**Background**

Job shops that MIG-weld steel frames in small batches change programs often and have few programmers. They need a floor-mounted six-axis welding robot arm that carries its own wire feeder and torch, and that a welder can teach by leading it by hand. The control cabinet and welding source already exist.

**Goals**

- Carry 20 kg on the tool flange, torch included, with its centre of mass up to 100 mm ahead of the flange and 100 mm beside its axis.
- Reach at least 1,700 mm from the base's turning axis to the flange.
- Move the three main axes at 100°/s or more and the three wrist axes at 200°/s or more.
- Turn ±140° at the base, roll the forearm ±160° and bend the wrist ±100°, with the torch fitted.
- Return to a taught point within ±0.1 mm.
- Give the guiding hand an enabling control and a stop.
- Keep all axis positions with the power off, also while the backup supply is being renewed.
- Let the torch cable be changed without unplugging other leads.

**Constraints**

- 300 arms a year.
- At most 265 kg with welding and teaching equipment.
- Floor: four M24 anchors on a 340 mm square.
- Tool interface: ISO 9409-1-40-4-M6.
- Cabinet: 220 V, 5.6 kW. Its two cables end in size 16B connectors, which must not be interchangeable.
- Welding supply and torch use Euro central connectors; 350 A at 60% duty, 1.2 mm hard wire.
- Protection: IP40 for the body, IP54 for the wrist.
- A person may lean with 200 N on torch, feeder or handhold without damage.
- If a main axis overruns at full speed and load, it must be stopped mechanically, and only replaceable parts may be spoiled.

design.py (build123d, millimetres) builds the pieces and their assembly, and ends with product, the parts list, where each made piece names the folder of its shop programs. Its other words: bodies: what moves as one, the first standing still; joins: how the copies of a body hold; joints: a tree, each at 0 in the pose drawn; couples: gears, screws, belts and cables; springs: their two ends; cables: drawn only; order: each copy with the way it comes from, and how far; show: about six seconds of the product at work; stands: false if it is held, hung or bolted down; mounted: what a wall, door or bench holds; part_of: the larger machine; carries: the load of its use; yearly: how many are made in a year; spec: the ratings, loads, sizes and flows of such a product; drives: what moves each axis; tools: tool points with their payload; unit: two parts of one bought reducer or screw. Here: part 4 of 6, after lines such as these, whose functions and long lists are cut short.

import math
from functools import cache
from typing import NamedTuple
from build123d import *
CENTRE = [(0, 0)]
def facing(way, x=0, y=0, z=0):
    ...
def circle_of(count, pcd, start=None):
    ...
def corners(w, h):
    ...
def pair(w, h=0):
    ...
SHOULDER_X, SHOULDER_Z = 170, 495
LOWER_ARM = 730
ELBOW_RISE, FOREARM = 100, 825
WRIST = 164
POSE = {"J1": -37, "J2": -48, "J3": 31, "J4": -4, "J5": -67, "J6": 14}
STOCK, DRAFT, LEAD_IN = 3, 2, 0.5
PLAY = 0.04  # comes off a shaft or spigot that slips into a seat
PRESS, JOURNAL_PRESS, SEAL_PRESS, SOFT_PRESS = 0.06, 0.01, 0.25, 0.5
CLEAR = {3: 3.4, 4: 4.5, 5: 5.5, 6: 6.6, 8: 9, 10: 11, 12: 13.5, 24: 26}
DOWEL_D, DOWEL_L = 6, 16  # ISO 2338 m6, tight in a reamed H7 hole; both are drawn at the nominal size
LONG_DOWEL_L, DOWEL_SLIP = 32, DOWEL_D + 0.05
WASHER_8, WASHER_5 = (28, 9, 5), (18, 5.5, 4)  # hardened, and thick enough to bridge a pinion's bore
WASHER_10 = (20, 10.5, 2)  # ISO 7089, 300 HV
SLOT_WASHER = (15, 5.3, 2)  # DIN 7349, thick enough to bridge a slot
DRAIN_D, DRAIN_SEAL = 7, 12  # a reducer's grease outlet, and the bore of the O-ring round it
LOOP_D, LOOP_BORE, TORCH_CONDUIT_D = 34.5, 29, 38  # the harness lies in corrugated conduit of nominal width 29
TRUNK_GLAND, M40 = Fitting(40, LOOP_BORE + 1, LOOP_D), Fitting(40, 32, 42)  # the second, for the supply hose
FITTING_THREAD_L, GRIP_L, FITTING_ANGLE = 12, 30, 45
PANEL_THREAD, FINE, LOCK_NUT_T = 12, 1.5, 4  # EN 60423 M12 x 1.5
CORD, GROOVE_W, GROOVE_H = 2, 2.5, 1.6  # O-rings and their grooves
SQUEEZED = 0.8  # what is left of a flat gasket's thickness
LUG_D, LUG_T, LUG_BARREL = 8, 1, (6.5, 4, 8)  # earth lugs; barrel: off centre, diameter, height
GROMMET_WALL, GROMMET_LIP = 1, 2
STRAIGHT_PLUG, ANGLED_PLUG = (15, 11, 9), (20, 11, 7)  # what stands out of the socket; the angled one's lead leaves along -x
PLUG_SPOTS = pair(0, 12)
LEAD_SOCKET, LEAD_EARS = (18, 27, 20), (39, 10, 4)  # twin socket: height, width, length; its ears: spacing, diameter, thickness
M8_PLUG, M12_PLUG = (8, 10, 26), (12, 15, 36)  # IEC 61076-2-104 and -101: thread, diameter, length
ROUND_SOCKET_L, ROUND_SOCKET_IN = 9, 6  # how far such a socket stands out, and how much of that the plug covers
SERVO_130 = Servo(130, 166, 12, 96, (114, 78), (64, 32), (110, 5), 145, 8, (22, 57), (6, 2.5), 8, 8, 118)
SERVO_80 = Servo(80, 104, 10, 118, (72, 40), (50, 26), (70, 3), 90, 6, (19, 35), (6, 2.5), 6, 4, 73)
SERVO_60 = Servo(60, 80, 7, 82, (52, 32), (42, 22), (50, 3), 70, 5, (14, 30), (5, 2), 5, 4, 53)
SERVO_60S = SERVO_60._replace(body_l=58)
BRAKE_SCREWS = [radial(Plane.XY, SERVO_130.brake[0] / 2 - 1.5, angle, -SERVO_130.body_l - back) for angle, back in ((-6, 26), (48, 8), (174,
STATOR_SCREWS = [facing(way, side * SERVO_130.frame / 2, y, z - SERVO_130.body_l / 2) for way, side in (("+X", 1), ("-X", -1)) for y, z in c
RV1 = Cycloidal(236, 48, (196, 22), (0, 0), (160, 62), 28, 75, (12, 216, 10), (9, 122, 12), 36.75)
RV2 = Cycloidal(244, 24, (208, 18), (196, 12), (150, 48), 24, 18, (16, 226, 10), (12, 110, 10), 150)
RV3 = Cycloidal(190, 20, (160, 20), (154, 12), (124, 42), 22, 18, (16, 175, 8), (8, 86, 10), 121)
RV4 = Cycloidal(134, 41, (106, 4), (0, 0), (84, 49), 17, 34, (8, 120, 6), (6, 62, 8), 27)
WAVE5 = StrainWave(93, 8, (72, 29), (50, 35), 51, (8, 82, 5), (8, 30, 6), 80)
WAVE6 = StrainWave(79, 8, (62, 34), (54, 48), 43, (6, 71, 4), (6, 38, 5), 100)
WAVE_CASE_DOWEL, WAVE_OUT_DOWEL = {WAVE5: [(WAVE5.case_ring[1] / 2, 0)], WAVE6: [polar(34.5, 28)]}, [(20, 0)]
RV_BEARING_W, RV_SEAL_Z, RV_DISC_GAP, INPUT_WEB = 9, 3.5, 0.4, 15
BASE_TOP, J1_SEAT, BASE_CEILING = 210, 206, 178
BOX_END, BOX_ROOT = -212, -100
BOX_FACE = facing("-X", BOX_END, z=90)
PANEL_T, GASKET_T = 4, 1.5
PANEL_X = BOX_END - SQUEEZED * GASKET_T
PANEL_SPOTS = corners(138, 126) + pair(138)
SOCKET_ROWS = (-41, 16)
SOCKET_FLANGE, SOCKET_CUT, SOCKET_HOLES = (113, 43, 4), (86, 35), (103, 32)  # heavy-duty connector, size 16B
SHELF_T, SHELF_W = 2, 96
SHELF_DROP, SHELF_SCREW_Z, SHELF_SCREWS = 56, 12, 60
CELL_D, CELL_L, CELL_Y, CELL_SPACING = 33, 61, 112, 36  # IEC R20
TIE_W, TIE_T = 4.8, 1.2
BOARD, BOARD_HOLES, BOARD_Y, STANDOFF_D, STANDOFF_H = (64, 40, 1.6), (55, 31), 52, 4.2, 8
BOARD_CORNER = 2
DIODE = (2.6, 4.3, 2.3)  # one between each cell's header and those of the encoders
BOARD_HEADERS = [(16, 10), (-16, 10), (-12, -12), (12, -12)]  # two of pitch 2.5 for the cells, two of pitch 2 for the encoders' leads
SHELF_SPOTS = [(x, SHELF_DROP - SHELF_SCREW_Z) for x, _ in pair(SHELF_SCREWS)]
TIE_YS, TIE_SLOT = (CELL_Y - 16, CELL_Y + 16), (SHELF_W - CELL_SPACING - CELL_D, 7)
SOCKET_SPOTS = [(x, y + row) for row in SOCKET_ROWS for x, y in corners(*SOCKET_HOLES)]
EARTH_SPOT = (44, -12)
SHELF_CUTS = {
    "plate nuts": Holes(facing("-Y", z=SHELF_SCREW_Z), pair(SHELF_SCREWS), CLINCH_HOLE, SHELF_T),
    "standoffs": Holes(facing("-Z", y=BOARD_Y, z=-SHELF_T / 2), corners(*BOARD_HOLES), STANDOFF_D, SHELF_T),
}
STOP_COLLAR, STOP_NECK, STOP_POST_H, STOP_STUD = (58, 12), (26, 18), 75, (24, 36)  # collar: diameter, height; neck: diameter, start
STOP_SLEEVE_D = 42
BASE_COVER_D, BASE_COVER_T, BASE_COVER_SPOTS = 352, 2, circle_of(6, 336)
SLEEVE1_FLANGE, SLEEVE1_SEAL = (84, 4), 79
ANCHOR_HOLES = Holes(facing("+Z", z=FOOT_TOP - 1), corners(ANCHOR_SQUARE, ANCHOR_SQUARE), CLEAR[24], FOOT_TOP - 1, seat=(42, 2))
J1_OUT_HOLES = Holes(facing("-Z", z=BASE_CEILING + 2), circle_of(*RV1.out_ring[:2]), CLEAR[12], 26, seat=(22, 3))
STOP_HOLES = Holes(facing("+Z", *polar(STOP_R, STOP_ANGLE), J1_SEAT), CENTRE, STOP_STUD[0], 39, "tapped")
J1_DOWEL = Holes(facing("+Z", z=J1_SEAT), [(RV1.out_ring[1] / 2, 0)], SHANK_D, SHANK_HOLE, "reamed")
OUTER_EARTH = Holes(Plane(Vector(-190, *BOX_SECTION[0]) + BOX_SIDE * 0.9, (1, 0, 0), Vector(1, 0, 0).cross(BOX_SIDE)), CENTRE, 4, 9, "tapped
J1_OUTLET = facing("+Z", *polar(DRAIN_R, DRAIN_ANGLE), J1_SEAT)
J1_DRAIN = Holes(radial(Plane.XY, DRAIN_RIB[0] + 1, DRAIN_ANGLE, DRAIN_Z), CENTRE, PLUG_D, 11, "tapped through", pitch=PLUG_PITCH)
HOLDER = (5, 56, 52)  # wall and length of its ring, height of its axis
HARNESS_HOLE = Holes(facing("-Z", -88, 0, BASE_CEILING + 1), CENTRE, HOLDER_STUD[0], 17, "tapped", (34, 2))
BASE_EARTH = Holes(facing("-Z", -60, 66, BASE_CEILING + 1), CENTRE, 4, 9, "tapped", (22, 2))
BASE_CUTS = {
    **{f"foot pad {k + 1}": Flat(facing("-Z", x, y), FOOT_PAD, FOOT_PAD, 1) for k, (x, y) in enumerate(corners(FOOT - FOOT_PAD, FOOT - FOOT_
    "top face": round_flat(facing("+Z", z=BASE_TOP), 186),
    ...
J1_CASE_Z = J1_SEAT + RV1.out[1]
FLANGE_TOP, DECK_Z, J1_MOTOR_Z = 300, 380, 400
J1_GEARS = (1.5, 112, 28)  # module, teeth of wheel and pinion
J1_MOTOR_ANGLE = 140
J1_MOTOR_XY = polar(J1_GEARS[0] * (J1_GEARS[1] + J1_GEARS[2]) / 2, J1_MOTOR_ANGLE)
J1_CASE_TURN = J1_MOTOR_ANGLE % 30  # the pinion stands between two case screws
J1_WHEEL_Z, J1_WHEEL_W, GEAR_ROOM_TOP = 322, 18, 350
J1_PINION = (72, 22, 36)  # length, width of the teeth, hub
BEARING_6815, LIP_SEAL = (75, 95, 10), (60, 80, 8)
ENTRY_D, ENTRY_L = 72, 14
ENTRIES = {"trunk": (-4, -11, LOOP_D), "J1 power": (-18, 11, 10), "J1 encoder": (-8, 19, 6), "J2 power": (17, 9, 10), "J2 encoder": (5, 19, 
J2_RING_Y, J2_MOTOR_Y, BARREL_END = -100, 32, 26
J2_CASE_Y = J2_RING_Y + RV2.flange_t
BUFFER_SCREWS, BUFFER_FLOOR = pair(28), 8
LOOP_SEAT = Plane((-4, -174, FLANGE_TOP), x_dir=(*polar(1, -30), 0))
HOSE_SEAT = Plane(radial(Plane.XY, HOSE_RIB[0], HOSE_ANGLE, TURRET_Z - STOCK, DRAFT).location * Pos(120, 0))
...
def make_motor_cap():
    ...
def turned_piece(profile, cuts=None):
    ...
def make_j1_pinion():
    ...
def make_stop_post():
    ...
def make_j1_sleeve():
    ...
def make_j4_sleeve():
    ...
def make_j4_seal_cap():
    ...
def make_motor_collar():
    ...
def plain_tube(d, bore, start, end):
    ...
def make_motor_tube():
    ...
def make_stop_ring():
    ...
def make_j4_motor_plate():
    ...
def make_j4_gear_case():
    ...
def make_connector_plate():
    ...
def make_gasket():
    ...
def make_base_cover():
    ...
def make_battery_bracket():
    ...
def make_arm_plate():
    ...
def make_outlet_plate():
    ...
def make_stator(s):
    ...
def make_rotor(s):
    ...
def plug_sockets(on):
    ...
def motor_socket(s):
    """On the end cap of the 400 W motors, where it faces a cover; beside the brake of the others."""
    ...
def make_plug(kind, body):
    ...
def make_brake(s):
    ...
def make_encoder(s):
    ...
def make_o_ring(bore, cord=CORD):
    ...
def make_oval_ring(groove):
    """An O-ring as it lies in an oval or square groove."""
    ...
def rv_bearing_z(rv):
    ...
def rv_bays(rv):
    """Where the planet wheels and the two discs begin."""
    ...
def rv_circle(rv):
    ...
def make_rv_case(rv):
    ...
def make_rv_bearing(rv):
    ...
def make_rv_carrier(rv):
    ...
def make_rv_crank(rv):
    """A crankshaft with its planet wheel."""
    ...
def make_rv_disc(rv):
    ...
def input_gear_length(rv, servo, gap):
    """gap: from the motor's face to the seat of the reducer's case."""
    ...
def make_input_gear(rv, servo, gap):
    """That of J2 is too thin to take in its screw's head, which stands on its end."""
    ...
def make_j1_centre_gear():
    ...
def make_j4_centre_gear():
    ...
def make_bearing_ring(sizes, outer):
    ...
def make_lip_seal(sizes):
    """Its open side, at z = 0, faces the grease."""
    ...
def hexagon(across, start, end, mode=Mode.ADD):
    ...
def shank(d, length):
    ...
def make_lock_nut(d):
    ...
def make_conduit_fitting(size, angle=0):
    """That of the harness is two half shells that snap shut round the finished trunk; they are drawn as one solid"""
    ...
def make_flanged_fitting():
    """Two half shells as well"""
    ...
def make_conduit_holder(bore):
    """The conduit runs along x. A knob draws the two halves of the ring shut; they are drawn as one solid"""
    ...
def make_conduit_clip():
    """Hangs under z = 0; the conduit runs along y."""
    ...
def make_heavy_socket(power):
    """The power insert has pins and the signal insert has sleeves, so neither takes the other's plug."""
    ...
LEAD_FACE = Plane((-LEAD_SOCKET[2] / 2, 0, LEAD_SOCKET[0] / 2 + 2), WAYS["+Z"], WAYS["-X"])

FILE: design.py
def make_lead_socket():
    """The fixed end of the J6 coil; it stands on its two ears."""
    spacing, d, t = LEAD_EARS
    with BuildPart() as part:
        extrude(rounded(*LEAD_SOCKET[:2], 1, LEAD_FACE), -LEAD_SOCKET[2])
        extrude(rounded(d, spacing + d, d / 2, Plane.XY.offset(t / 2)), t / 2)
        rods(d, 0, t, spots=pair(0, spacing))
        plug_sockets(LEAD_FACE)
        bored(CLEAR[4], 0, t, spots=pair(0, spacing))
    return part.part


def make_panel_socket():
    with BuildPart() as part:
        rods(PANEL_THREAD, -8, LOCK_NUT_T + ROUND_SOCKET_L)
        hexagon(15, 0, LOCK_NUT_T)
    return part.part


def make_round_plug(size):
    """z = 0 is the mouth of its coupling nut."""
    thread, d, length = size
    return turned_piece([(0, ROUND_SOCKET_IN), (thread / 2, ROUND_SOCKET_IN), (thread / 2, 0), (d / 2, 0), (d / 2, length / 3), (d / 2 - 0.5, length / 3), (d / 2 - 0.5, 0.7 * length),
                         (d / 3, length), (0, length)])


def make_lead_strap():
    """Closes round the torch conduit, which runs along z, and holds the leads of grip and sensor beside it."""
    wall, width = LEAD_STRAP
    with BuildPart() as part:
        rods(TORCH_CONDUIT_D - SOFT_PRESS + 2 * wall, -width / 2, width / 2)
        with BuildSketch():
            SlotCenterPoint((STRAP_SPOTS["grip"][0] / 2, 0), (0, 0), TEACH_LEADS["grip"] + 2 * wall)
        extrude(amount=width / 4, both=True)
        bored(TORCH_CONDUIT_D - SOFT_PRESS, -width, width)
        for lead, d in TEACH_LEADS.items():
            bored(d - SOFT_PRESS, -width, width, spots=[STRAP_SPOTS[lead]])
    return part.part


def make_conduit_tie():
    """Keeps the divisible conduit shut."""
    r = (LOOP_D - SOFT_PRESS) / 2
    with BuildPart() as part:
        with BuildSketch():
            Circle(r + TIE_T)
            with Locations((r + TIE_T, 0)):
                RectangleRounded(TIE_W, TIE_W, 1)
            Circle(r, mode=Mode.SUBTRACT)
        extrude(amount=TIE_W / 2, both=True)
    return part.part


def make_cell():
    return turned_piece([(0, 0), (CELL_D / 2, 0, 1), (CELL_D / 2, CELL_L - 1.5, 1), (4, CELL_L - 1.5), (4, CELL_L), (0, CELL_L)])


def make_cable_tie():
    def loop(off):
        x, top = (CELL_SPACING + CELL_D) / 2 + off, SHELF_T / 2 + CELL_D + off
        return outline([(-x, -SHELF_T / 2 - off), (x, -SHELF_T / 2 - off), (x, top, CELL_D / 2 + off), (-x, top, CELL_D / 2 + off)], facing("-Y"))

    with BuildPart() as part:
        extrude(loop(TIE_T), TIE_W / 2, both=True)
        extrude(loop(0), TIE_W, both=True, mode=Mode.SUBTRACT)
    return part.part


def make_battery_board():
    with BuildPart() as part:
        extrude(rounded(*BOARD[:2], BOARD_CORNER), BOARD[2])
        bored(3.2, 0, BOARD[2], spots=corners(*BOARD_HOLES))
        with Locations(*[(x, 0, BOARD[2]) for x, _ in BOARD_HEADERS[:2]]):
            Box(*DIODE, align=(Align.CENTER, Align.CENTER, Align.MIN))
    return part.part


# ---------------------------------------------------------------- bought: feeder units, in the feeder's frame
def make_wire_drive():
    """Insulating feed plate with worm gear motor, inlet guide, the pressure arm's pivot and the sleeve round the torch socket."""
    (y, z), floor, pivot = OUTLET, FEEDER_T / 2, facing("+Y", LEVER_X, 0, IDLER_Z)
    seat = SPRING_SEAT.origin
    with BuildPart() as part:
        block((-140, -8), (y + 8, 174), (floor, floor + DRIVE_FOOT))
        block((-140, -44), (y + 8, y + 18), (floor, 112))
        block((-112, -48), (y + 18, 176), (30, 112))
        rods(58, -236, -112, facing("+X", 0, 147, 100))
        block((-12, -3), (y - 23, y + 23), (floor, z + 23))
        rods(OUTLET_D, -8, OUTLET_END, facing("+X", 0, y, z))
        block((-136, -102), (y - 8, y + 9), (z - 5, z + 8))
        block((seat.X + TENSION_LUG[0], seat.X + TENSION_LUG[1]), (seat.Y - 8, y + 9), (seat.Z - 8, seat.Z + 8))
        rods(IDLER_PIN - 2 * PLAY, LEVER_Y[0] - 1, y, pivot)
        rods(LEVER_W, LEVER_Y[1] + 0.2, y + 9, pivot)
        rods(LEVER_W, LEVER_Y[0] - 1.7, LEVER_Y[0] - 0.2, pivot)
        bored(LINER_D, -140, -100, facing("+X", 0, y, z))
        bored(EURO_D, -12, OUTLET_END, facing("+X", 0, y, z))
        bored(ROLL_SHAFT + 2 * PLAY, y, y + 40, facing("+Y", ROLL_X, 0, ROLL_Z))
        bored(6, *TENSION_LUG, SPRING_SEAT)
        bored(5, floor, floor + DRIVE_FOOT + 3, spots=DRIVE_SCREWS)
    return part.part


def make_feed_roll():
    r, w, half = ROLL_D / 2, ROLL_W / 2, math.radians(GROOVE_ANGLE / 2)
    depth = WIRE_D / 2 * (1 + 1 / math.sin(half)) - WIRE_PROUD
    mouth = depth * math.tan(half)
    return turned_piece([(0, -w), (r, -w), (r, -mouth), (r - depth, 0), (r, mouth), (r, w), (8, w), (8, 7.9), (ROLL_SHAFT / 2, 7.9), (ROLL_SHAFT / 2, 39), (0, 39)])


def make_pressure_arm():
    axle, near, far = facing("+Y", ROLL_X, 0, IDLER_Z), OUTLET[0] - ROLL_W / 2 - 0.2, OUTLET[0] + ROLL_W / 2 + 0.2
    with BuildPart() as part:
        with BuildSketch(facing("-Y", LEVER_X, LEVER_Y[1], IDLER_Z)):
            SlotCenterPoint(((ROLL_X - LEVER_X) / 2, 0), (0, 0), LEVER_W)
            SlotCenterPoint((0, (LEVER_RISE + LEVER_W) / 2), (0, 0), LEVER_W)
            Circle(IDLER_PIN)
            Circle(IDLER_PIN / 2, mode=Mode.SUBTRACT)
        extrude(amount=LEVER_Y[1] - LEVER_Y[0])
        rods(LEVER_W - 1, LEVER_Y[1], near, axle)
        rods(IDLER_PIN - PLAY, near, far, axle)
        rods(LEVER_W - 1, far, far + 1, axle)
        rods(6, 0, 4, SPRING_SEAT)
    return part.part


def make_tension_knob():
    """z = 0 is the spring's seat on the pressure arm."""
    fitted = FEED_SPRING[3]
    with BuildPart() as part:
        rods(6, fitted - 4, TENSION_L)
        rods(LEVER_W, fitted, fitted + 2)
        fluted_knob(20, TENSION_L, TENSION_L + 10, 12)
    return part.part


def euro_ports(length, face=Plane.XY):
    """The holes in the face of a Euro socket."""
    bored(EURO_NIPPLE[0] + 0.5, -EURO_NIPPLE[1] - 1, 0, face)
    bored(EURO_SPIGOT[0] + 0.1, -EURO_SPIGOT[1] - 1, 0, face, EURO_GAS)
    bored(EURO_PIN[0] + 0.1, -EURO_PIN[1] - 1, 0, face, EURO_PINS)
    bored(GAS_BORE, -length, 0, face, EURO_GAS)


def make_torch_socket():
    """With its current block, hose nipple and guide tube."""
    pad_x, _, pad_z = CURRENT_FACE.origin
    with BuildPart() as part:
        turned([(0, GUIDE_END), (3, GUIDE_END), (5, -TORCH_SOCKET_L), (EURO_D / 2, -TORCH_SOCKET_L), (EURO_D / 2, -1), (EURO_D / 2 - 1, 0), (0, 0)])
        block((pad_x - 2, 0), (-14, 14), (pad_z - 12, pad_z + 12))
        extrude(rounded(WELD_LUG[0] + 0.2, WELD_LUG[3], 1, CURRENT_FACE), 2, mode=Mode.SUBTRACT)
        rods(6, -18, 0, GAS_NIPPLE)
        euro_ports(2 - GAS_NIPPLE.origin.Z)
        bored(GAS_BORE + 0.5, EURO_GAS[0][1] - GAS_NIPPLE.origin.Y - 2, 0, GAS_NIPPLE)
        bored(2, GUIDE_END, 0)
        bored(10, -14, 0, CURRENT_FACE)
    return part.part


def make_euro_plug():
    (seal, cord, at), collar = SPIGOT_SEAL, BOOT_L / 2
    with BuildPart() as part:
        rods(EURO_FACE, 0, collar)
        rods(EURO_FACE - 3, collar, BOOT_L)
        for (d, length), spots in ((EURO_NIPPLE, CENTRE), (EURO_SPIGOT, EURO_GAS), (EURO_PIN, EURO_PINS)):
            rods(d, -length, 0, spots=spots)
        turned([(seal / 2, at - 0.7 * cord), (seal, at - 0.7 * cord), (seal, at + 0.7 * cord), (seal / 2, at + 0.7 * cord)], facing("+Z", *EURO_GAS[0]), Mode.SUBTRACT)
        bored(LINER_D, -EURO_NIPPLE[1], BOOT_L)
        bored(GAS_BORE, -EURO_SPIGOT[1], BOOT_L, spots=EURO_GAS)
    return part.part


def make_weld_lug():
    """The palm lies on z = 0, and the barrel points along +y."""
    palm, t, barrel, length = WELD_LUG
    with BuildPart() as part:
        extrude(rounded(palm, 1.5 * palm, palm / 2, facing("+Z", y=palm / 4)), t)
        rods(barrel, 0.7 * palm, length, facing("+Y", z=barrel / 2 + 0.5))
        bored(WASHER_10[1], 0, t)
    return part.part


def make_supply_coupling():
    """A Euro socket in an insulating elbow, at the lower end of the supply hose; the welding source's hose leaves it outward, clear of the base."""
    radius, angle = COUPLING_BEND
    face = Plane(Pos(radius, 0) * Rot(0, angle, 0) * Pos(-radius, 0, COUPLING_NOSE))
    with BuildPart() as part:
        with BuildSketch() as section:
            Circle(M40.conduit / 2)
            Circle(LINER_D / 2, mode=Mode.SUBTRACT)
            with Locations(*EURO_GAS):
                Circle(GAS_BORE / 2, mode=Mode.SUBTRACT)
        extrude(amount=-COUPLING_L)
        revolve(section.sketch, Axis((radius, 0, 0), (0, 1, 0)), angle)
        extrude(face.offset(-COUPLING_NOSE) * section.sketch, COUPLING_NOSE - EURO_THREAD_L, dir=face.z_dir)
        rods(EURO_D, -EURO_THREAD_L, 0, face)
        euro_ports(EURO_THREAD_L, face)
    return part.part


def make_gas_valve():
    with BuildPart() as part:
        extrude(rounded(30, 30, 3), -26)
        rods(28, -62, -26)
        rods(8, -24, 24, facing("+Y", z=-14))
        rods(PANEL_THREAD, 0, 12)
        bored(4, -24, 24, facing("+Y", z=-14))
    return part.part


def fluted_knob(d, start, end, flutes):
    turned([(0, start), (d / 2, start, 1), (d / 2, end, 2), (0, end)])
    bored(d / 8, start, end, spots=circle_of(flutes, d + d / 16))


def make_valve_cap():
    with BuildPart() as part:
        fluted_knob(VALVE_KNOB[0], 0, VALVE_KNOB[1], 12)
        bored(PANEL_THREAD, 0, 12)
    return part.part


def make_handle_knob():
    d, height, neck, neck_h, length = KNOB
    with BuildPart() as part:
        fluted_knob(d, neck_h, neck_h + height, 12)
        turned([*shank(6, length), (neck / 2, 0), (neck / 2, neck_h), (0, neck_h)])
    return part.part


def make_inch_button():
    return turned_piece([(0, -20), (4, -20), (4, -12), (PANEL_THREAD / 2, -12), (PANEL_THREAD / 2, 0), (9.5, 0), (9.5, 4, 2), (6, 4), (6, 8, 3), (0, 8)])


def make_speed_knob():
    r, height = SPEED_KNOB[0] / 2, SPEED_KNOB[1]
    return turned_piece([(0, -18), (4, -18), (4, -10), (PANEL_THREAD / 2, -10), (PANEL_THREAD / 2, 0), (10, 0), (10, 1), (r, 1, 1), (r, height, 0.8 * r), (2.5, height),
                         (2.5, height + 2), (4, height + 2), (4, height + 9, 3), (0, height + 9)])


def make_cable_gland():
    with BuildPart() as part:
        turned([(0, -8), (6, -8), (6, 5.5), (8.4, 5.5), (8.4, 16), (6, 22), (0, 22)])
        hexagon(15, 0, 3.5)
        bored(6.5, -8, 22)
    return part.part


def make_grommet(hole, length):
    r = (hole + SOFT_PRESS) / 2
    return turned_piece([(r - GROMMET_WALL, -length), (r, -length), (r, 0), (r + GROMMET_LIP, 0), (r + GROMMET_LIP, GROMMET_WALL), (r - GROMMET_WALL, GROMMET_WALL, 2)])


def make_j1_grommet():
    """Closes the way through J1, and turns with the turret."""
    r = (ENTRY_D + SOFT_PRESS) / 2
    with BuildPart() as part:
        turned([(0, 1 - ENTRY_L), (r, 1 - ENTRY_L, 1), (r, 0), (r + GROMMET_LIP, 0), (r + GROMMET_LIP, GROMMET_LIP, 1), (0, GROMMET_LIP)])
        for x, y, d in ENTRIES.values():
            bored(d, -ENTRY_L, GROMMET_LIP, spots=[(x, y)])
    return part.part


def make_torch_boot():
    """The Euro plug's union nut; it covers the live thread of the socket."""
    r, thread, neck, collar = BOOT_D / 2, EURO_D / 2, EURO_FACE / 2 - 1.3, BOOT_L / 2
    return turned_piece([(thread, -BOOT_SKIRT), (r, -BOOT_SKIRT), (r, collar), (TORCH_CONDUIT_D / 2 + 1, BOOT_L), (neck, BOOT_L), (neck, collar), (thread, collar)])


# ---------------------------------------------------------------- bought: sensor, grip and torch
def make_force_sensor():
    r, pilot, spigot, end = SENSOR_D / 2, (FLANGE_PILOT - PLAY) / 2, (SENSOR_SPIGOT[0] - PLAY) / 2, SENSOR_T + SENSOR_SPIGOT[1]
    with BuildPart() as part:
        turned([(0, -4), (pilot - LEAD_IN, -4), (pilot, LEAD_IN - 4), (pilot, 0), (r - 1, 0), (r, 1), (r, SENSOR_T), (spigot, SENSOR_T), (spigot, end - LEAD_IN), (spigot - LEAD_IN, end), (0, end)])
        rods(M8_PLUG[0], -0.5, ROUND_SOCKET_L, SENSOR_SOCKET)
        machine({"flange screws": SENSOR_HOLES})
        bored(SENSOR_DOWEL[0] + PLAY, SENSOR_T - 7, SENSOR_T, spots=SENSOR_DOWEL_AT)
        bored(DOWEL_SLIP, 0, 9, spots=[(FLANGE_PCD / 2, 0)])
        bored(4, SENSOR_T - 9, SENSOR_T, spots=circle_of(4, SENSOR_PCD, 0))
    return part.part


GRIP_AXIS = facing("-Y", z=-GRIP_D / 2 - 1)


def make_teach_grip():
    """With two buttons, a joystick, and the paddle of a three-position enabling switch under the fingers."""
    with BuildPart() as part:
        turned([(0, -GRIP_Y[0]), (GRIP_D / 2, -GRIP_Y[0], 3), (GRIP_D / 2, -GRIP_Y[1], 3), (0, -GRIP_Y[1])], GRIP_AXIS)
        block((-8, 8), (-58, -32), (-8, 0))
        rods(M12_PLUG[0], -4, ROUND_SOCKET_L, GRIP_SOCKET)
        rods(9, 0, GRIP_D / 2 + 2, facing("-X", z=GRIP_AXIS.origin.Z), [(-46, 0), (-60, 0)])
        turned([(0, 20), (2, 20), (2, 30), (5, 30), (5, 34, 2), (0, 34)], facing("-Z", y=-72))
        extrude(rounded(GRIP_PADDLE[1], GRIP_PADDLE[0], 4, facing("+Z", y=-116, z=-1)), GRIP_PADDLE[2], both=True)
        bored(4, -9, 0, spots=GRIP_SCREWS)
    return part.part


def make_grip_stop():
    r, height = GRIP_STOP[0] / 2, GRIP_STOP[1]
    return turned_piece([(0, 0), (r / 2, 0), (r / 2, height / 2), (r, height / 2), (r, height, 5), (0, height)])


def make_torch_part(name):
    with BuildPart() as part:
        for d, start, end in TORCH_PARTS[name]:
            rods(d, start, end)
        if name == "cuff":
            rods(TORCH_THREAD[0], *TORCH_THREAD[1:])
            bored(4, -TORCH_SCREW_L - 0.5, 0, TORCH_SCREWS["Torch cuff"])
        if name == "nut":
            bored(TORCH_THREAD[0], *TORCH_THREAD[1:])
        bored(TORCH_CORE[0], -10, NOZZLE[2])
    return part.part


def make_conductor_tube():
    with BuildPart() as part:
        add(plain_tube(*TORCH_CORE, TORCH_THREAD[2], CONTACT_TIP[1]))
        bored(GAS_HOLE_D, -TORCH_CORE[0], TORCH_CORE[0], facing("+X", z=GAS_HOLE_Z))
    return part.part


def make_torch_body():
    d, start, end = TORCH_BODY
    with BuildPart() as part:
        turned(ring(d, TORCH_PARTS["insulator"][1][0], start, end))
        bored(TORCH_PLUG_D, d / 2 - 4, d, TORCH_PLUG)
    return part.part


def make_torch_plug():
    return turned_piece([(0, 0), (TORCH_PLUG_D / 2, 0), (TORCH_PLUG_D / 2, 6, 1.5), (0, 6)])


def make_nozzle_holder():
    d, start, end = NOZZLE_HOLDER
    mid = (start + end) / 2
    with BuildPart() as part:
        turned([(0, start), (d / 2, start, 1.5), (d / 2, mid - 3), (d / 2 - 1, mid - 2), (d / 2, mid - 1), (d / 2, end, 1.5), (0, end)])
        turned([(0, 10), (2.5, 10), (2.5, 18), (5, 18, 1), (5, 25, 2.5), (0, 25)], facing("-X", z=mid))
        bored(TORCH_PARTS["diffuser"][1][0], start, end)
        bored(NOZZLE[0], NOZZLE[1], end)
        bored(4, -TORCH_SCREW_L - 0.5, 0, TORCH_SCREWS["Nozzle holder"])
    return part.part


# ---------------------------------------------------------------- where the links and their units stand
def point(frame, *xyz):
    return list((frame * Pos(*(xyz or (0, 0, 0)))).position)


def way(frame, *xyz):
    return list(((frame * Pos(*(xyz or (0, 0, 1)))).position - frame.position).normalized())


def at_spots(frame, spots, z=0):
    return [frame * Pos(*spot[:2], z) for spot in spots]


def at_holes(frame, holes, grip=0):
    return at_spots(frame * holes.face.location, holes.spots, grip)

def at_pins(frame, holes):
    """Diamond pins are pressed in up to their heads, with their lands across the radius."""
    return [place * Rot(0, 0, math.degrees(math.atan2(y, x))) for place, (x, y) in zip(at_holes(frame, holes), holes.spots)]


FLIP = Rot(180, 0, 0)
TURRET = Rot(0, 0, -90)
BASE = TURRET * Rot(0, 0, -POSE["J1"])
ARM = TURRET * Pos(SHOULDER_X, 0, SHOULDER_Z) * Rot(0, -POSE["J2"], 0)
ELBOW = ARM * Pos(0, 0, LOWER_ARM) * Rot(0, -POSE["J3"], 0)
FORE = ELBOW * Pos(FOREARM, 0, ELBOW_RISE) * Rot(POSE["J4"], 0, 0)
HAND = FORE * Rot(0, -POSE["J5"], 0)
TOOL = HAND * Pos(WRIST, 0, 0) * Rot(POSE["J6"], 0, 0) * facing("+X").location
FRAMES = {"base": BASE, "turret": TURRET, "lower arm": ARM, "elbow": ELBOW, "forearm": FORE, "wrist": HAND, "tool": TOOL}

PANEL_AT = BASE * BOX_FACE.offset(BOX_END - PANEL_X).location
SHELF_AT = BASE * Pos(PANEL_X, 0, BOX_FACE.origin.Z - SHELF_DROP) * Rot(0, 0, -90)
BOARD_AT = SHELF_AT * Pos(0, BOARD_Y, STANDOFF_H - SHELF_T / 2)
CASE1, CARRIER1 = (frame * facing("-Z", z=J1_CASE_Z).location for frame in (TURRET * Rot(0, 0, J1_CASE_TURN), BASE))
CASE2, CARRIER2 = TURRET * J2_RING_FACE.offset(-RV2.flange_t).location, ARM * facing("-Y", y=J2_CASE_Y).location
CASE3, CARRIER3 = ELBOW * facing("-Y", y=J3_CASE_Y).location, ARM * facing("-Y", y=J3_CASE_Y, z=LOWER_ARM).location
CASE4, CARRIER4 = FORE * facing("-X", TUBE_ROOT).location, ELBOW * facing("-X", TUBE_ROOT + FOREARM, z=ELBOW_RISE).location * Rot(0, 0, 180 / RV4.out_ring[0])
REDUCERS = {1: (RV1, CASE1, CARRIER1), 2: (RV2, CASE2, CARRIER2), 3: (RV3, CASE3, CARRIER3), 4: (RV4, CASE4, CARRIER4)}
J4_PLATE_AT = ELBOW * facing("+X", ELBOW_FRONT, z=ELBOW_RISE).location
J4_CASE_AT = J4_PLATE_AT * Pos(0, 0, J4_PLATE_T)
J5_PLATE_AT = FORE * J5_PLATE_FACE.location
WAVE5_AT, OUTPUT5_AT = (frame * facing("-Y", y=BELT_FLOOR + WAVE5.flange_t).location for frame in (FORE, HAND))
ADAPTER_AT = HAND * facing("+X", NOSE_END).location
WAVE6_AT = ADAPTER_AT * Pos(0, 0, ADAPTER_T)
MOTOR = {1: TURRET * J1_MOTOR_FACE.location * FLIP, 2: TURRET * J2_MOTOR_FACE.location * FLIP, 3: ELBOW * J3_MOTOR_FACE.location * FLIP,
         4: J4_PLATE_AT * Pos(0, J4_CENTRES), 5: J5_PLATE_AT, 6: ADAPTER_AT}
SERVO = {1: SERVO_130, 2: SERVO_130, 3: SERVO_80, 4: SERVO_60, 5: SERVO_60, 6: SERVO_60S}
SHAFT = {k: MOTOR[k] * Pos(0, 0, SERVO[k].seat) for k in MOTOR}
HALF_TOOTH = Rot(0, 0, 180 / PULLEY_TEETH)
PULLEYS = [FORE * facing("+Y", -BELT_CENTRES, PULLEY_Y).location * HALF_TOOTH, FORE * facing("+Y", y=PULLEY_Y).location]
COLLAR_AT = TURRET * Pos(*J1_MOTOR_XY, J1_MOTOR_Z + SERVO_130.body_l + SERVO_130.brake[1])
TRUNNION_AT = FORE * facing("+Y", y=BEARING_FLOOR).location
BEARING_AT = TRUNNION_AT * Pos(0, 0, TRUNNION[3])
J4_BEARINGS = [J4_CASE_AT * Pos(0, 0, z) for z in (-BEARING_6807[2], J4_POCKET)]
STOP_RING_AT = TURRET * Pos(0, 0, J1_CASE_Z)
OUTLETS = [BASE * J1_OUTLET.location, ARM * J2_DOWEL.face.location, ARM * J3_DOWEL.face.location]
LEAD_SOCKET_AT = FORE * LEAD_HOLES.face.location
PLUGS = {k: at_spots(MOTOR[k] * motor_socket(SERVO[k]).location, PLUG_SPOTS) for k in (3, 4, 5, 6)}
LEAD_PLUGS = at_spots(LEAD_SOCKET_AT * LEAD_FACE.location, PLUG_SPOTS)
SEAL_CAP_AT = CASE4 * Pos(0, 0, -J4_SEAT)
FORK_SIDES = [FORE * LEFT_FACE.location, FORE * RIGHT_FACE.location]
ARM_PLATE_AT = ARM * ARM_PADS[0].location
LUGS = [PANEL_AT * Pos(*EARTH_SPOT) * FLIP, BASE * BASE_EARTH.face.location, ARM * ARM_EARTH.face.location, FORE * CHEEK_FLOOR.location * Pos(*FORK_EARTH.spots[0])]
FEEDER, POST = ELBOW * FEEDER_ON_ELBOW, ELBOW * POST_ON_ELBOW
CLAMP_AT, BOOT_AT = POST * CLAMP_TURN * CLAMP_FACE.location, FEEDER * TORCH_SOCKET_FACE.location
WELD_LUG_AT, SPRING_AT = BOOT_AT * CURRENT_FACE.location, FEEDER * SPRING_SEAT.location
LOOP_AT, HOSE_AT = (TURRET * seat.offset(HOLDER[2]).location * Rot(0, 90, 0) for seat in (LOOP_SEAT, HOSE_SEAT))
COUPLING_AT = HOSE_AT * Pos(0, 0, -HOLDER[1] / 2) * Rot(0, 180, 0)
OVAL_AT = J4_CASE_AT * Pos(0, OVAL_UP, J4_CASE_T)
ARM_FITTING = ARM * ARM_PADS[1].offset(ARM_PLATE_T).location * Rot(0, 0, 94)
HOSE_INLET_AT, GLAND_AT = (FEEDER * facing("-X", -FEEDER_L - FEEDER_T, *spot).location for spot in (INLET, CONTROL_INLET))
INLET_AT = ELBOW * ELBOW_INLET.face.location
GLANDS = [GLAND_AT, ELBOW * INLET_FACE.location * Pos(*ELBOW_GLANDS.spots[0])]
BUTTON_AT, SPEED_AT = FEEDER * facing("+X", FEEDER_T, *BUTTON).location, FEEDER * SPEED_FACE.location
VALVE_PLACE = FEEDER * Pos(*VALVE_AT, ROOF_FACE.origin.Z - FEEDER_T)
ROLL_AT = FEEDER * facing("+Y", ROLL_X, OUTLET[0], ROLL_Z).location
TEACH_SOCKETS = dict(zip(TEACH_LEADS, [ELBOW * INLET_FACE.location * Pos(*spot) for spot in ELBOW_GLANDS.spots[1:]]))
MATED = Pos(0, 0, ROUND_SOCKET_L - ROUND_SOCKET_IN)
ELBOW_PLUGS = {lead: socket * Pos(0, 0, LOCK_NUT_T) * MATED for lead, socket in TEACH_SOCKETS.items()}
TOOL_PLUGS = {"grip": TOOL * Pos(0, 0, SENSOR_T) * GRIP_SOCKET.location * MATED, "sensor": TOOL * SENSOR_SOCKET.location * MATED}
BUSHES = [TOOL * Pos(TORCH_X, 0, SENSOR_T + z) * turn for z, turn in zip(BRACKET_RING_Z, (Rot(), FLIP))]
IDLER_AT = FEEDER * facing("+Y", ROLL_X, OUTLET[0], IDLER_Z).location
STRAP_BODIES = ("elbow", "elbow", "forearm")
STRAP_SEATS = [((598, -198, 173), (0.77, -0.46, -0.44)), ((697, -220, 113), (0.85, 0.15, -0.51)), ((842, -134, 64), (0.8, 0.6, -0.05))]  # on the torch conduit: place, heading
STRAPS = [ELBOW * Plane(at, Vector(ahead).cross(Vector(-1, 0, 0)).cross(Vector(ahead)), ahead).location for at, ahead in STRAP_SEATS]
LOOP_TIES = [ARM * Plane((-25, -318, 702), z_dir=(-0.21, -0.24, 0.95)).location, ELBOW * Plane((24, -233, 118), z_dir=(0.23, 0.94, 0.25)).location]


def motor_screws(k):
    return at_spots(MOTOR[k] * FLIP, circle_of(4, SERVO[k].pcd), SERVO[k].flange_t)


# Sets of small parts: the piece, the body that carries it, and its places, with z the way it comes from.
# Screws and studs are set with thread locker, which also seals the plugs and the J4 motor's screws; earth and current screws go in dry.
# The reducers' screws are of grade 12.9; those of the J2 and J3 carriers are tightened to 35 kN, which is 160 MPa under their washers.
SETS = {
    "anchors": ("Anchor screw", "base", at_holes(BASE, ANCHOR_HOLES)),
    "J1 carrier": ("Screw M12x45", "base", at_holes(BASE, J1_OUT_HOLES)),
    "base cover": ("Button screw M5x12", "base", at_holes(BASE, BASE_CUTS["cover screws"], BASE_COVER_T)),
    "connector plate": ("Screw M5x16", "base", at_spots(PANEL_AT, PANEL_SPOTS, PANEL_T)),
    "sockets": ("Screw M4x8", "base", at_spots(PANEL_AT, SOCKET_SPOTS, PANEL_T + SOCKET_FLANGE[2])),
    "battery bracket": ("Screw M4x8", "base", at_spots(PANEL_AT, SHELF_SPOTS, PANEL_T)),
    "bracket nuts": ("Clinch nut", "base", [p * FLIP for p in at_holes(SHELF_AT, SHELF_CUTS["plate nuts"], -SHELF_T)]),
    "plate earth": ("Screw M4x6", "base", at_spots(LUGS[0], CENTRE, LUG_T)),
    "base earth": ("Screw M4x8", "base", at_spots(LUGS[1], CENTRE, LUG_T)),
    "outer earth": ("Screw M4x8", "base", at_holes(BASE, OUTER_EARTH)),
    "J1 drain": ("Grease plug", "base", at_holes(BASE, J1_DRAIN, -1)),
    "standoffs": ("Standoff", "base", [p * FLIP for p in at_holes(SHELF_AT, SHELF_CUTS["standoffs"])]),
    "board": ("Screw M3x6", "base", at_spots(BOARD_AT, corners(*BOARD_HOLES), BOARD[2])),
    "J1 dowel": ("Diamond pin 6x7", "base", at_pins(BASE, J1_DOWEL)),
    "stop post": ("Stop post", "base", at_holes(BASE, STOP_HOLES)),
    "stop sleeve": ("Stop sleeve", "base", at_holes(BASE, STOP_HOLES, STOP_NECK[1])),
    "J1 case": ("Screw M10x80", "turret", at_spots(CASE1, circle_of(*RV1.case_ring[:2]), RV1.flange_t)),
    "stop ring": ("Ring screw M8x25", "turret", at_holes(STOP_RING_AT, STOP_RING_CUTS["ring screw"])),
    "J1 case dowel": ("Diamond pin 6x22", "turret", at_pins(TURRET, J1_CASE_DOWEL)),
    "J2 case dowel": ("Diamond pin 6x7", "turret", at_pins(TURRET, J2_CASE_DOWEL)),
    "ear screw": ("Screw M6x12", "turret", at_holes(TURRET, EAR_HOLE)),
    "J1 motor": ("Screw M8x25", "turret", motor_screws(1)),
    "J2 motor": ("Screw M8x25", "turret", motor_screws(2)),
    **{f"J{k} casing": ("Button screw M4x6", "turret", [MOTOR[k] * face.location for face in BRAKE_SCREWS + STATOR_SCREWS]) for k in (1, 2)},
    "J2 end shield": ("Screw M4x8", "turret", at_spots(MOTOR[2] * FLIP, circle_of(4, COLLAR_PCD), SERVO_130.body_l + SERVO_130.brake[1])),
    "J1 pinion": ("Screw M8x40", "J1 rotor", at_spots(SHAFT[1], CENTRE, J1_PINION[0] + WASHER_8[2])),
    "J2 gear": ("Screw M8x70", "J2 rotor", at_spots(SHAFT[2], CENTRE, input_gear_length(RV2, SERVO_130, J2_MOTOR_Y - J2_CASE_Y))),
    "collar": ("Screw M4x16", "turret", at_holes(COLLAR_AT, COLLAR_CUTS["motor screws"])),
    "cap": ("Screw M4x10", "turret", at_holes(COLLAR_AT, COLLAR_CUTS["cap screws"], COVER_WALL)),
    "J2 case": ("Ring screw M10x40", "turret", at_spots(CASE2, circle_of(*RV2.case_ring[:2]), RV2.flange_t)),
    "J1 fill": ("Grease plug", "turret", at_holes(TURRET, J1_FILL)),
    "J2 fill": ("Grease plug", "turret", at_holes(TURRET, J2_FILL)),
    "J2 buffers": ("J2 buffer", "turret", [TURRET * holes.face.location for holes in J2_BUFFER_HOLES]),
    "J2 buffer screws": ("Screw M5x20", "turret", [p for holes in J2_BUFFER_HOLES for p in at_holes(TURRET, holes, BUFFER_FLOOR)]),
    "J2 washers": ("Washer M10", "lower arm", at_holes(ARM, J2_OUT_HOLES)),
    "J3 washers": ("Washer M10", "lower arm", at_holes(ARM, J3_OUT_HOLES)),
    "J2 carrier": ("Screw M10x40", "lower arm", at_holes(ARM, J2_OUT_HOLES, WASHER_10[2])),
    "J3 carrier": ("Screw M10x35", "lower arm", at_holes(ARM, J3_OUT_HOLES, WASHER_10[2])),
    "arm drains": ("Grease plug", "lower arm", at_holes(ARM, J2_DRAIN) + at_holes(ARM, J3_DRAIN)),
    "arm dowels": ("Diamond pin 6x7", "lower arm", at_pins(ARM, J2_DOWEL) + at_pins(ARM, J3_DOWEL)),
    "arm plates": ("Button screw M5x12", "lower arm", [p for k in (1, 2) for p in at_holes(ARM, ARM_CUTS[f"plate screws {k}"], ARM_PLATE_T)]),
    "conduit clip": ("Button screw M5x12", "lower arm", at_spots(ARM_PLATE_AT, CENTRE, ARM_PLATE_T)),
    "arm earth": ("Screw M4x8", "lower arm", at_spots(LUGS[2], CENTRE, LUG_T)),
    "J3 case": ("Screw M8x35", "elbow", at_spots(CASE3, circle_of(*RV3.case_ring[:2]), RV3.flange_t)),
    "J3 motor": ("Screw M6x20", "elbow", motor_screws(3)),
    "J3 gear": ("Screw M6x25", "J3 rotor", at_spots(MOTOR[3], CENTRE, SERVO_80.shaft[1] + INPUT_WEB)),
    "inlet": ("Screw M4x12", "elbow", at_holes(ELBOW, INLET_HOLES, INLET_FLANGE[2])),
    "J3 fill": ("Grease plug", "elbow", at_holes(ELBOW, J3_FILL)),
    "J3 case dowel": ("Diamond pin 6x7", "elbow", at_pins(ELBOW, J3_CASE_DOWEL)),
    "J3 buffers": ("J3 buffer", "elbow", [ELBOW * holes.face.location for holes in J3_BUFFER_HOLES]),
    "J3 buffer screws": ("Screw M5x20", "elbow", [p for holes in J3_BUFFER_HOLES for p in at_holes(ELBOW, holes, BUFFER_FLOOR)]),
    "J3 cover": ("Screw M4x10", "elbow", at_holes(ELBOW, ELBOW_CUTS["motor cover screws"], COVER_WALL)),
    "rear cover": ("Screw M4x10", "elbow", at_holes(ELBOW, ELBOW_CUTS["rear cover screws"], COVER_WALL)),
    "head dowels": ("Dowel 6x32", "elbow", at_holes(ELBOW, HEAD_DOWEL_HOLES, (J4_PLATE_T - LONG_DOWEL_L) / 2)),
    "J4 gear case": ("Screw M8x60", "elbow", at_holes(J4_CASE_AT, HEAD_SCREW_HOLES)),
    "J4 carrier": ("Screw M8x25", "elbow", at_holes(J4_CASE_AT, J4_OUT_HOLES)),
    "J4 dowel": ("Diamond pin 6x7", "elbow", at_pins(J4_CASE_AT, J4_DOWEL)),
    "J4 motor": ("Screw M5x16", "elbow", motor_screws(4)),
    "J4 pinion": ("Screw M5x12", "J4 rotor", at_spots(SHAFT[4], CENTRE, J4_PINION[0] + WASHER_5[2])),
    "J4 drain": ("Grease plug", "elbow", at_holes(J4_CASE_AT, J4_DRAIN)),
    "J4 fill": ("Grease plug", "elbow", at_holes(J4_CASE_AT, J4_FILL)),
    "oval cover": ("Button screw M5x12", "elbow", at_spots(OVAL_AT, pair(OVAL_SCREWS), OVAL_T)),
    "J4 case": ("Screw M6x25", "forearm", at_holes(FORE, J4_CASE_HOLES)),
    "J4 case dowel": ("Diamond pin 6x7", "forearm", at_pins(FORE, J4_CASE_DOWEL)),
    "fork": ("Screw M8x30", "forearm", at_holes(FORE, FORK_HOLES)),
    "fork dowel": ("Dowel 6x16", "forearm", at_holes(FORE, FORK_DOWEL, -DOWEL_L / 2)),
    "J5 case": ("Screw M5x16", "forearm", at_holes(FORE, FORK_CUTS["J5 reducer screws"], WAVE5.flange_t)),
    "J5 motor": ("Screw M5x14", "forearm", motor_screws(5)),
    "J5 plate washers": ("Slot washer M5", "forearm", at_spots(J5_PLATE_AT, J5_SLOTS, J5_PLATE_T)),
    "J5 plate": ("Screw M5x20", "forearm", at_spots(J5_PLATE_AT, J5_SLOTS, J5_PLATE_T + SLOT_WASHER[2])),
    "J5 case dowel": ("Diamond pin 6x7", "forearm", at_pins(FORE, J5_CASE_DOWEL)),
    "tension screw": ("Screw M4x30", "forearm", at_holes(FORE, TENSION_HOLE)),
    "motor pulley": ("Set screw M4x6", "J5 rotor", at_holes(PULLEYS[0], PULLEY_SCREW)),
    "input pulley": ("Set screw M4x6", "J5 input", at_holes(PULLEYS[1], PULLEY_SCREW)),
    "trunnion": ("Screw M4x12", "forearm", at_holes(TRUNNION_AT, TRUNNION_CUTS["screws"])),
    "lead sockets": ("Screw M4x10", "forearm", at_holes(FORE, LEAD_HOLES, LEAD_EARS[2])),
    "fork earth": ("Screw M4x8", "forearm", at_holes(FORE, FORK_EARTH, LUG_T)),
    "left cover": ("Screw M4x10", "forearm", at_holes(FORE, FORK_CUTS["left cover screws"], SQUEEZED * FORK_GASKET_T + COVER_WALL)),
    "right cover": ("Screw M4x10", "forearm", at_holes(FORE, FORK_CUTS["right cover screws"], SQUEEZED * FORK_GASKET_T + COVER_WALL)),
    "handle knob": ("Handle knob", "forearm", at_holes(FORE * HANDLE_AT, HANDLE_CUTS["screw +Z"])),
    "handle screw": ("Screw M6x20", "forearm", at_holes(FORE * HANDLE_AT, HANDLE_CUTS["screw -Z"])),
    "J5 output": ("Screw M6x14", "wrist", at_holes(HAND, J5_OUT_HOLES)),
    "J5 dowel": ("Diamond pin 6x7", "wrist", at_pins(HAND, J5_DOWEL)),
    "J6 case dowel": ("Diamond pin 6x7", "wrist", at_pins(ADAPTER_AT, ADAPTER_CUTS["reducer dowel"])),
    "nose dowels": ("Dowel 6x16", "wrist", at_holes(HAND, NOSE_DOWEL_HOLES, -10)),
    "J6 adapter": ("Screw M5x25", "wrist", at_holes(ADAPTER_AT, ADAPTER_HOLES)),
    "J6 motor": ("Screw M5x16", "wrist", motor_screws(6)),
    "J6 case": ("Screw M4x16", "wrist", at_holes(ADAPTER_AT, ADAPTER_CUTS["reducer screws"], WAVE6.flange_t)),
    "J6 plugs": ("Grease plug", "wrist", [p for port in J6_PORTS.values() for p in at_holes(ADAPTER_AT, port)]),
    "J6 generator": ("Screw M5x12", "J6 rotor", at_spots(WAVE6_AT, CENTRE, 13)),
    "flange": ("Screw M5x25", "tool", at_holes(TOOL, FLANGE_CUTS["output screws"])),
    "output dowel": ("Diamond pin 6x7", "tool", [TOOL * Pos(*WAVE_OUT_DOWEL[0], -FLANGE_T) * FLIP]),
    "tool dowel": ("Dowel 6x16", "tool", at_holes(TOOL, FLANGE_CUTS["dowel"], -DOWEL_L / 2)),
    "sensor": ("Screw M6x25", "tool", at_holes(TOOL, SENSOR_HOLES)),
    "bracket dowel": ("Dowel 4x12", "tool", [p * FLIP for p in at_spots(TOOL, SENSOR_DOWEL_AT, SENSOR_T + SENSOR_DOWEL[1] / 2)]),
    "torch bracket": ("Button screw M4x16", "tool", at_spots(TOOL, circle_of(4, SENSOR_PCD, 0), SENSOR_T + BRACKET_T)),
    "grip": ("Button screw M4x16", "tool", at_spots(TOOL, GRIP_SCREWS, SENSOR_T + BRACKET_T)),
    "pinch": ("Screw M4x16", "tool", at_holes(TOOL * Pos(0, 0, SENSOR_T), PINCH_CUTS["thread"])),
    "torch": ("Button screw M4x6", "tool", [TOOL * Pos(TORCH_X, 0) * face.location for face in TORCH_SCREWS.values()]),
    "floor nuts": ("Clinch nut", "elbow", at_holes(FEEDER, SHELL_CUTS["floor nuts"])),

    "door nuts": ("Clinch nut", "elbow", [p * FLIP for p in at_holes(FEEDER, SHELL_CUTS["door nuts"], -FEEDER_T)]),
    "door": ("Screw M4x8", "elbow", at_holes(FEEDER, SHELL_CUTS["door nuts"], FEEDER_T)),
    "roof nuts": ("Clinch nut", "elbow", [p * FLIP for p in at_holes(FEEDER, SHELL_CUTS["roof nuts"], -FEEDER_T)]),
    "roof": ("Screw M4x8", "elbow", at_holes(FEEDER, SHELL_CUTS["roof nuts"])),
    "front nuts": ("Clinch nut", "elbow", [p * FLIP for p in at_spots(FEEDER * facing("+X").location, FRONT_SCREWS)]),
    "front": ("Button screw M4x10", "elbow", at_spots(FEEDER * facing("+X").location, FRONT_SCREWS, FEEDER_T)),
    "lug washer": ("Washer M10", "elbow", at_spots(WELD_LUG_AT, CENTRE, WELD_LUG[1])),
    "weld lug": ("Screw M10x16", "elbow", at_spots(WELD_LUG_AT, CENTRE, WELD_LUG[1] + WASHER_10[2])),
    "wire drive": ("Screw M5x12", "elbow", [p * FLIP for p in at_spots(FEEDER, DRIVE_SCREWS, -FEEDER_T / 2)]),
    "feeder": ("Button screw M4x10", "elbow", [p * FLIP for p in at_spots(FEEDER, FLOOR_NUTS, -FEEDER_T / 2 - HANGER_T)]),
    "feeder bracket": ("Screw M6x16", "elbow", at_holes(ELBOW * FEEDER_MOUNT, HANGER_CUTS["elbow screws"])),
    "post bracket": ("Screw M6x60", "elbow", at_holes(POST, POST_BRACKET_HOLES)),
    "clamp": ("Button screw M5x25", "elbow", at_spots(CLAMP_AT, CLAMP_SCREWS, CLAMP_T)),
    "post screw": ("Screw M6x12", "elbow", at_holes(POST * CLAMP_TURN, CLAMP_BASE_CUTS["post screw"], 2 - PLAY / 2)),
    "keeper": ("Button screw M5x25", "elbow", at_spots(CLAMP_AT, KEEPER_SCREWS, CLAMP_T)),
}


def places(piece):
    return [place for kind, _, spots in SETS.values() if kind == piece for place in spots]


def copies(key):
    """The names of the copies in a set."""
    piece, _, spots = SETS[key]
    before = sum(len(s[2]) for s in list(SETS.values())[:list(SETS).index(key)] if s[0] == piece)
    return [f"{piece}-{before + k + 1}" for k in range(len(spots))]


def each(piece, spots):
    return [place * piece for place in spots]


def bearing_places(k):
    rv, case, _ = REDUCERS[k]
    return [case * Pos(0, 0, z) for z in rv_bearing_z(rv)]


def disc_places(k):
    rv, _, carrier = REDUCERS[k]
    return [carrier * Pos(0, 0, z + RV_DISC_GAP / 2) for z in rv_bays(rv)[0][1:]]


def crank_places(k):
    rv, _, carrier = REDUCERS[k]
    return at_spots(carrier, circle_of(3, rv_circle(rv), 0))


def case_seal(k):
    rv, case, _ = REDUCERS[k]
    return case * Pos(0, 0, RV_SEAL_Z - rv.spigot[1]) * make_o_ring(rv.spigot[0] - GROOVE_H - CORD)


def motor_seal(k):
    return MOTOR[k] * Pos(0, 0, GROOVE_H / 2) * make_o_ring(SERVO[k].seal)


if __name__ == "__main__":
    assembly = Compound(children=[
        BASE * make_base(),  # Base-1
        BASE * BASE_CUTS["cover screws"].face.location * make_base_cover(),  # Base cover-1
        BASE * BOX_FACE.location * make_gasket(),  # Gasket-1
        PANEL_AT * make_connector_plate(),  # Connector plate-1
        PANEL_AT * Pos(0, SOCKET_ROWS[0], PANEL_T) * make_heavy_socket(power=True),  # Socket-1
        PANEL_AT * Pos(0, SOCKET_ROWS[1], PANEL_T) * make_heavy_socket(power=False),  # Signal socket-1
        SHELF_AT * make_battery_bracket(),  # Battery bracket-1
        BOARD_AT * make_battery_board(),  # Battery board-1
        *each(make_cell(), [SHELF_AT * facing("-Y", x, CELL_Y + CELL_L / 2, (SHELF_T + CELL_D) / 2).location for x, _ in pair(CELL_SPACING)]),  # Cell
        *each(make_cable_tie(), at_spots(SHELF_AT, [(0, y) for y in TIE_YS])),  # Cable tie
        COUPLING_AT * make_supply_coupling(),  # Supply coupling-1
        INLET_AT * make_flanged_fitting(),  # Conduit fitting-1
        HOSE_INLET_AT * make_conduit_fitting(M40),  # Hose fitting-1
        *each(make_stop_post(), places("Stop post")),  # Stop post
        *each(plain_tube(STOP_SLEEVE_D, STOP_NECK[0] - SOFT_PRESS, 0, STOP_POST_H - STOP_NECK[1]), places("Stop sleeve")),  # Stop sleeve
        BASE * Pos(0, 0, J1_SEAT) * make_j1_sleeve(),  # J1 sleeve-1
        BASE * Pos(0, 0, J1_SEAT - GROOVE_H / 2) * make_o_ring(SLEEVE1_SEAL),  # O-ring 79x2-1
        TURRET * Pos(0, 0, J1_MOTOR_Z) * make_j1_grommet(),  # J1 grommet-1
        *each(make_o_ring(DRAIN_SEAL), [outlet * Pos(0, 0, -GROOVE_H / 2) for outlet in OUTLETS]),  # O-ring 12x2
        CASE1 * make_rv_case(RV1),  # J1 reducer case-1
        *each(make_rv_bearing(RV1), bearing_places(1)),  # J1 main bearing
        CARRIER1 * make_rv_carrier(RV1),  # J1 carrier-1
        *each(make_rv_disc(RV1), disc_places(1)),  # J1 cycloid disc
        *each(make_rv_crank(RV1), crank_places(1)),  # J1 crankshaft
        CASE2 * make_rv_case(RV2),  # J2 reducer case-1
        *each(make_rv_bearing(RV2), bearing_places(2)),  # J2 main bearing
        CARRIER2 * make_rv_carrier(RV2),  # J2 carrier-1
        *each(make_rv_disc(RV2), disc_places(2)),  # J2 cycloid disc
        *each(make_rv_crank(RV2), crank_places(2)),  # J2 crankshaft
        CASE3 * make_rv_case(RV3),  # J3 reducer case-1
        *each(make_rv_bearing(RV3), bearing_places(3)),  # J3 main bearing
        CARRIER3 * make_rv_carrier(RV3),  # J3 carrier-1
        *each(make_rv_disc(RV3), disc_places(3)),  # J3 cycloid disc
        *each(make_rv_crank(RV3), crank_places(3)),  # J3 crankshaft
        CASE4 * make_rv_case(RV4),  # J4 reducer case-1
        *each(make_rv_bearing(RV4), bearing_places(4)),  # J4 main bearing
        CARRIER4 * make_rv_carrier(RV4),  # J4 carrier-1
        *each(make_rv_disc(RV4), disc_places(4)),  # J4 cycloid disc
        *each(make_rv_crank(RV4), crank_places(4)),  # J4 crankshaft
        case_seal(1),  # J1 case O-ring-1
        case_seal(2),  # J2 case O-ring-1
        case_seal(3),  # J3 case O-ring-1
        TURRET * Rot(0, 0, J1_MOTOR_ANGLE + 180 / J1_GEARS[1]) * facing("-Z", z=J1_WHEEL_Z + J1_WHEEL_W).location * make_j1_centre_gear(),  # J1 centre gear-1
        SHAFT[2] * make_input_gear(RV2, SERVO_130, J2_MOTOR_Y - J2_CASE_Y),  # J2 input gear-1
        SHAFT[3] * make_input_gear(RV3, SERVO_80, J3_MOTOR_Y - J3_CASE_Y),  # J3 input gear-1
        J4_CASE_AT * Pos(0, 0, J4_WHEEL_Z) * Rot(0, 0, 90) * make_j4_centre_gear(),  # J4 centre gear-1
        *each(make_bearing_ring(BEARING_6807, True), J4_BEARINGS),  # J4 gear bearing outer
        *each(make_bearing_ring(BEARING_6807, False), J4_BEARINGS),  # J4 gear bearing inner
        *each(make_stator(SERVO_130), [MOTOR[1], MOTOR[2]]),  # Stator 2 kW
        *each(make_rotor(SERVO_130), [MOTOR[1], MOTOR[2]]),  # Rotor 2 kW
        *each(make_brake(SERVO_130), [MOTOR[1], MOTOR[2]]),  # Brake 2 kW
        *each(make_encoder(SERVO_130), [MOTOR[1], MOTOR[2]]),  # Encoder 2 kW
        MOTOR[3] * make_stator(SERVO_80),  # Stator 1 kW-1
        MOTOR[3] * make_rotor(SERVO_80),  # Rotor 1 kW-1
        MOTOR[3] * make_brake(SERVO_80),  # Brake 1 kW-1
        MOTOR[3] * make_encoder(SERVO_80),  # Encoder 1 kW-1
        PLUGS[3][0] * make_plug("Power", STRAIGHT_PLUG),  # Power plug 1 kW-1
        PLUGS[3][1] * make_plug("Encoder", STRAIGHT_PLUG),  # Encoder plug 1 kW-1
        *each(make_stator(SERVO_60), [MOTOR[4], MOTOR[5]]),  # Stator 400 W
        *each(make_rotor(SERVO_60), [MOTOR[4], MOTOR[5] * HALF_TOOTH]),  # Rotor 400 W
        *each(make_brake(SERVO_60), [MOTOR[4], MOTOR[5]]),  # Brake 400 W
        *each(make_encoder(SERVO_60), [MOTOR[4], MOTOR[5]]),  # Encoder 400 W
        *each(make_plug("Power", ANGLED_PLUG), [PLUGS[4][0], PLUGS[5][0]]),  # Power plug 400 W
        *each(make_plug("Encoder", ANGLED_PLUG), [PLUGS[4][1], PLUGS[5][1]]),  # Encoder plug 400 W
        MOTOR[6] * make_stator(SERVO_60S),  # Stator 200 W-1
        MOTOR[6] * make_rotor(SERVO_60S),  # Rotor 200 W-1
        MOTOR[6] * make_brake(SERVO_60S),  # Brake 200 W-1
        MOTOR[6] * make_encoder(SERVO_60S),  # Encoder 200 W-1
        PLUGS[6][0] * make_plug("Power", STRAIGHT_PLUG),  # Power plug 200 W-1
        PLUGS[6][1] * make_plug("Encoder", STRAIGHT_PLUG),  # Encoder plug 200 W-1
        motor_seal(1),  # O-ring 118x2-1
        motor_seal(2),  # O-ring 118x2-2
        COLLAR_AT * Pos(0, 0, COLLAR_STEP - GROOVE_H / 2) * make_o_ring(MOTOR_TUBE[1]),  # O-ring 118x2-3
        motor_seal(3),  # O-ring 73x2-1
        motor_seal(4),  # O-ring 53x2-1
        STOP_RING_AT * make_stop_ring(),  # Stop ring-1
        TURRET * make_turret(),  # Turret-1
        TURRET * Pos(0, 0, GEAR_ROOM_TOP) * make_bearing_ring(BEARING_6815, True),  # Gear bearing outer-1
        TURRET * Pos(0, 0, GEAR_ROOM_TOP) * make_bearing_ring(BEARING_6815, False),  # Gear bearing inner-1
        TURRET * Pos(0, 0, GEAR_ROOM_TOP + BEARING_6815[2] + 1) * make_lip_seal(LIP_SEAL),  # J1 lip seal-1
        SHAFT[1] * make_j1_pinion(),  # J1 pinion-1
        SHAFT[1] * Pos(0, 0, J1_PINION[0]) * plain_tube(*WASHER_8[:2], 0, WASHER_8[2]),  # Washer M8-1
        COLLAR_AT * Pos(0, 0, -SERVO_130.brake[1]) * make_motor_tube(),  # Motor tube-1
        COLLAR_AT * make_motor_collar(),  # Motor collar-1
        COLLAR_AT * Pos(0, 0, COLLAR_TOP) * make_motor_cap(),  # Motor cap-1
        *each(make_conduit_holder(M40.conduit), [BASE * HARNESS_HOLE.face.location, TURRET * HOSE_SEAT.location]),  # Conduit holder
        TURRET * LOOP_SEAT.location * make_conduit_holder(LOOP_D),  # Loop holder-1
        ARM * make_lower_arm(),  # Lower arm-1
        ARM_PLATE_AT * make_arm_plate(),  # Arm plate-1
        ARM_PLATE_AT * make_conduit_clip(),  # Conduit clip-1
        ARM * ARM_PADS[1].location * make_outlet_plate(),  # Outlet plate-1
        ARM_FITTING * make_conduit_fitting(TRUNK_GLAND, FITTING_ANGLE),  # Angled fitting-1
        ARM * ARM_PADS[1].location * Rot(0, 0, 90) * FLIP * make_lock_nut(TRUNK_GLAND.thread),  # Lock nut M40-1
        HOSE_INLET_AT * Pos(0, 0, -FEEDER_T) * FLIP * make_lock_nut(M40.thread),  # Lock nut M40-2
        ELBOW * make_elbow_housing(),  # Elbow housing-1
        ELBOW * facing("+Y", y=ELBOW_LEFT).location * make_j3_cover(),  # J3 cover-1
        ELBOW * REAR_FACE.location * make_rear_cover(),  # Rear cover-1
        J4_PLATE_AT * make_j4_motor_plate(),  # J4 motor plate-1
        J4_PLATE_AT * make_j4_sleeve(),  # J4 sleeve-1
        J4_CASE_AT * make_j4_gear_case(),  # J4 gear case-1
        J4_CASE_AT * J4_CASE_SEAL.face.offset(-GROOVE_H / 2).location * make_oval_ring(J4_CASE_SEAL),  # O-ring 123x2-1
        J4_CASE_AT * J4_CARRIER_SEAL.face.offset(-GROOVE_H / 2).location * make_o_ring(J4_CARRIER_SEAL.d - CORD),  # O-ring 75x2-1
        SEAL_CAP_AT * make_j4_seal_cap(),  # J4 seal cap-1
        CASE4 * Pos(0, 0, -RV4.spigot[1] - GROOVE_H / 2) * make_o_ring(J4_CAP_SEAL),  # O-ring 100x2-1
        CASE4 * Pos(0, 0, -RV4.spigot[1] - 1 - J4_CUP[2]) * FLIP * make_lip_seal(J4_LIP_SEAL),  # J4 lip seal-1
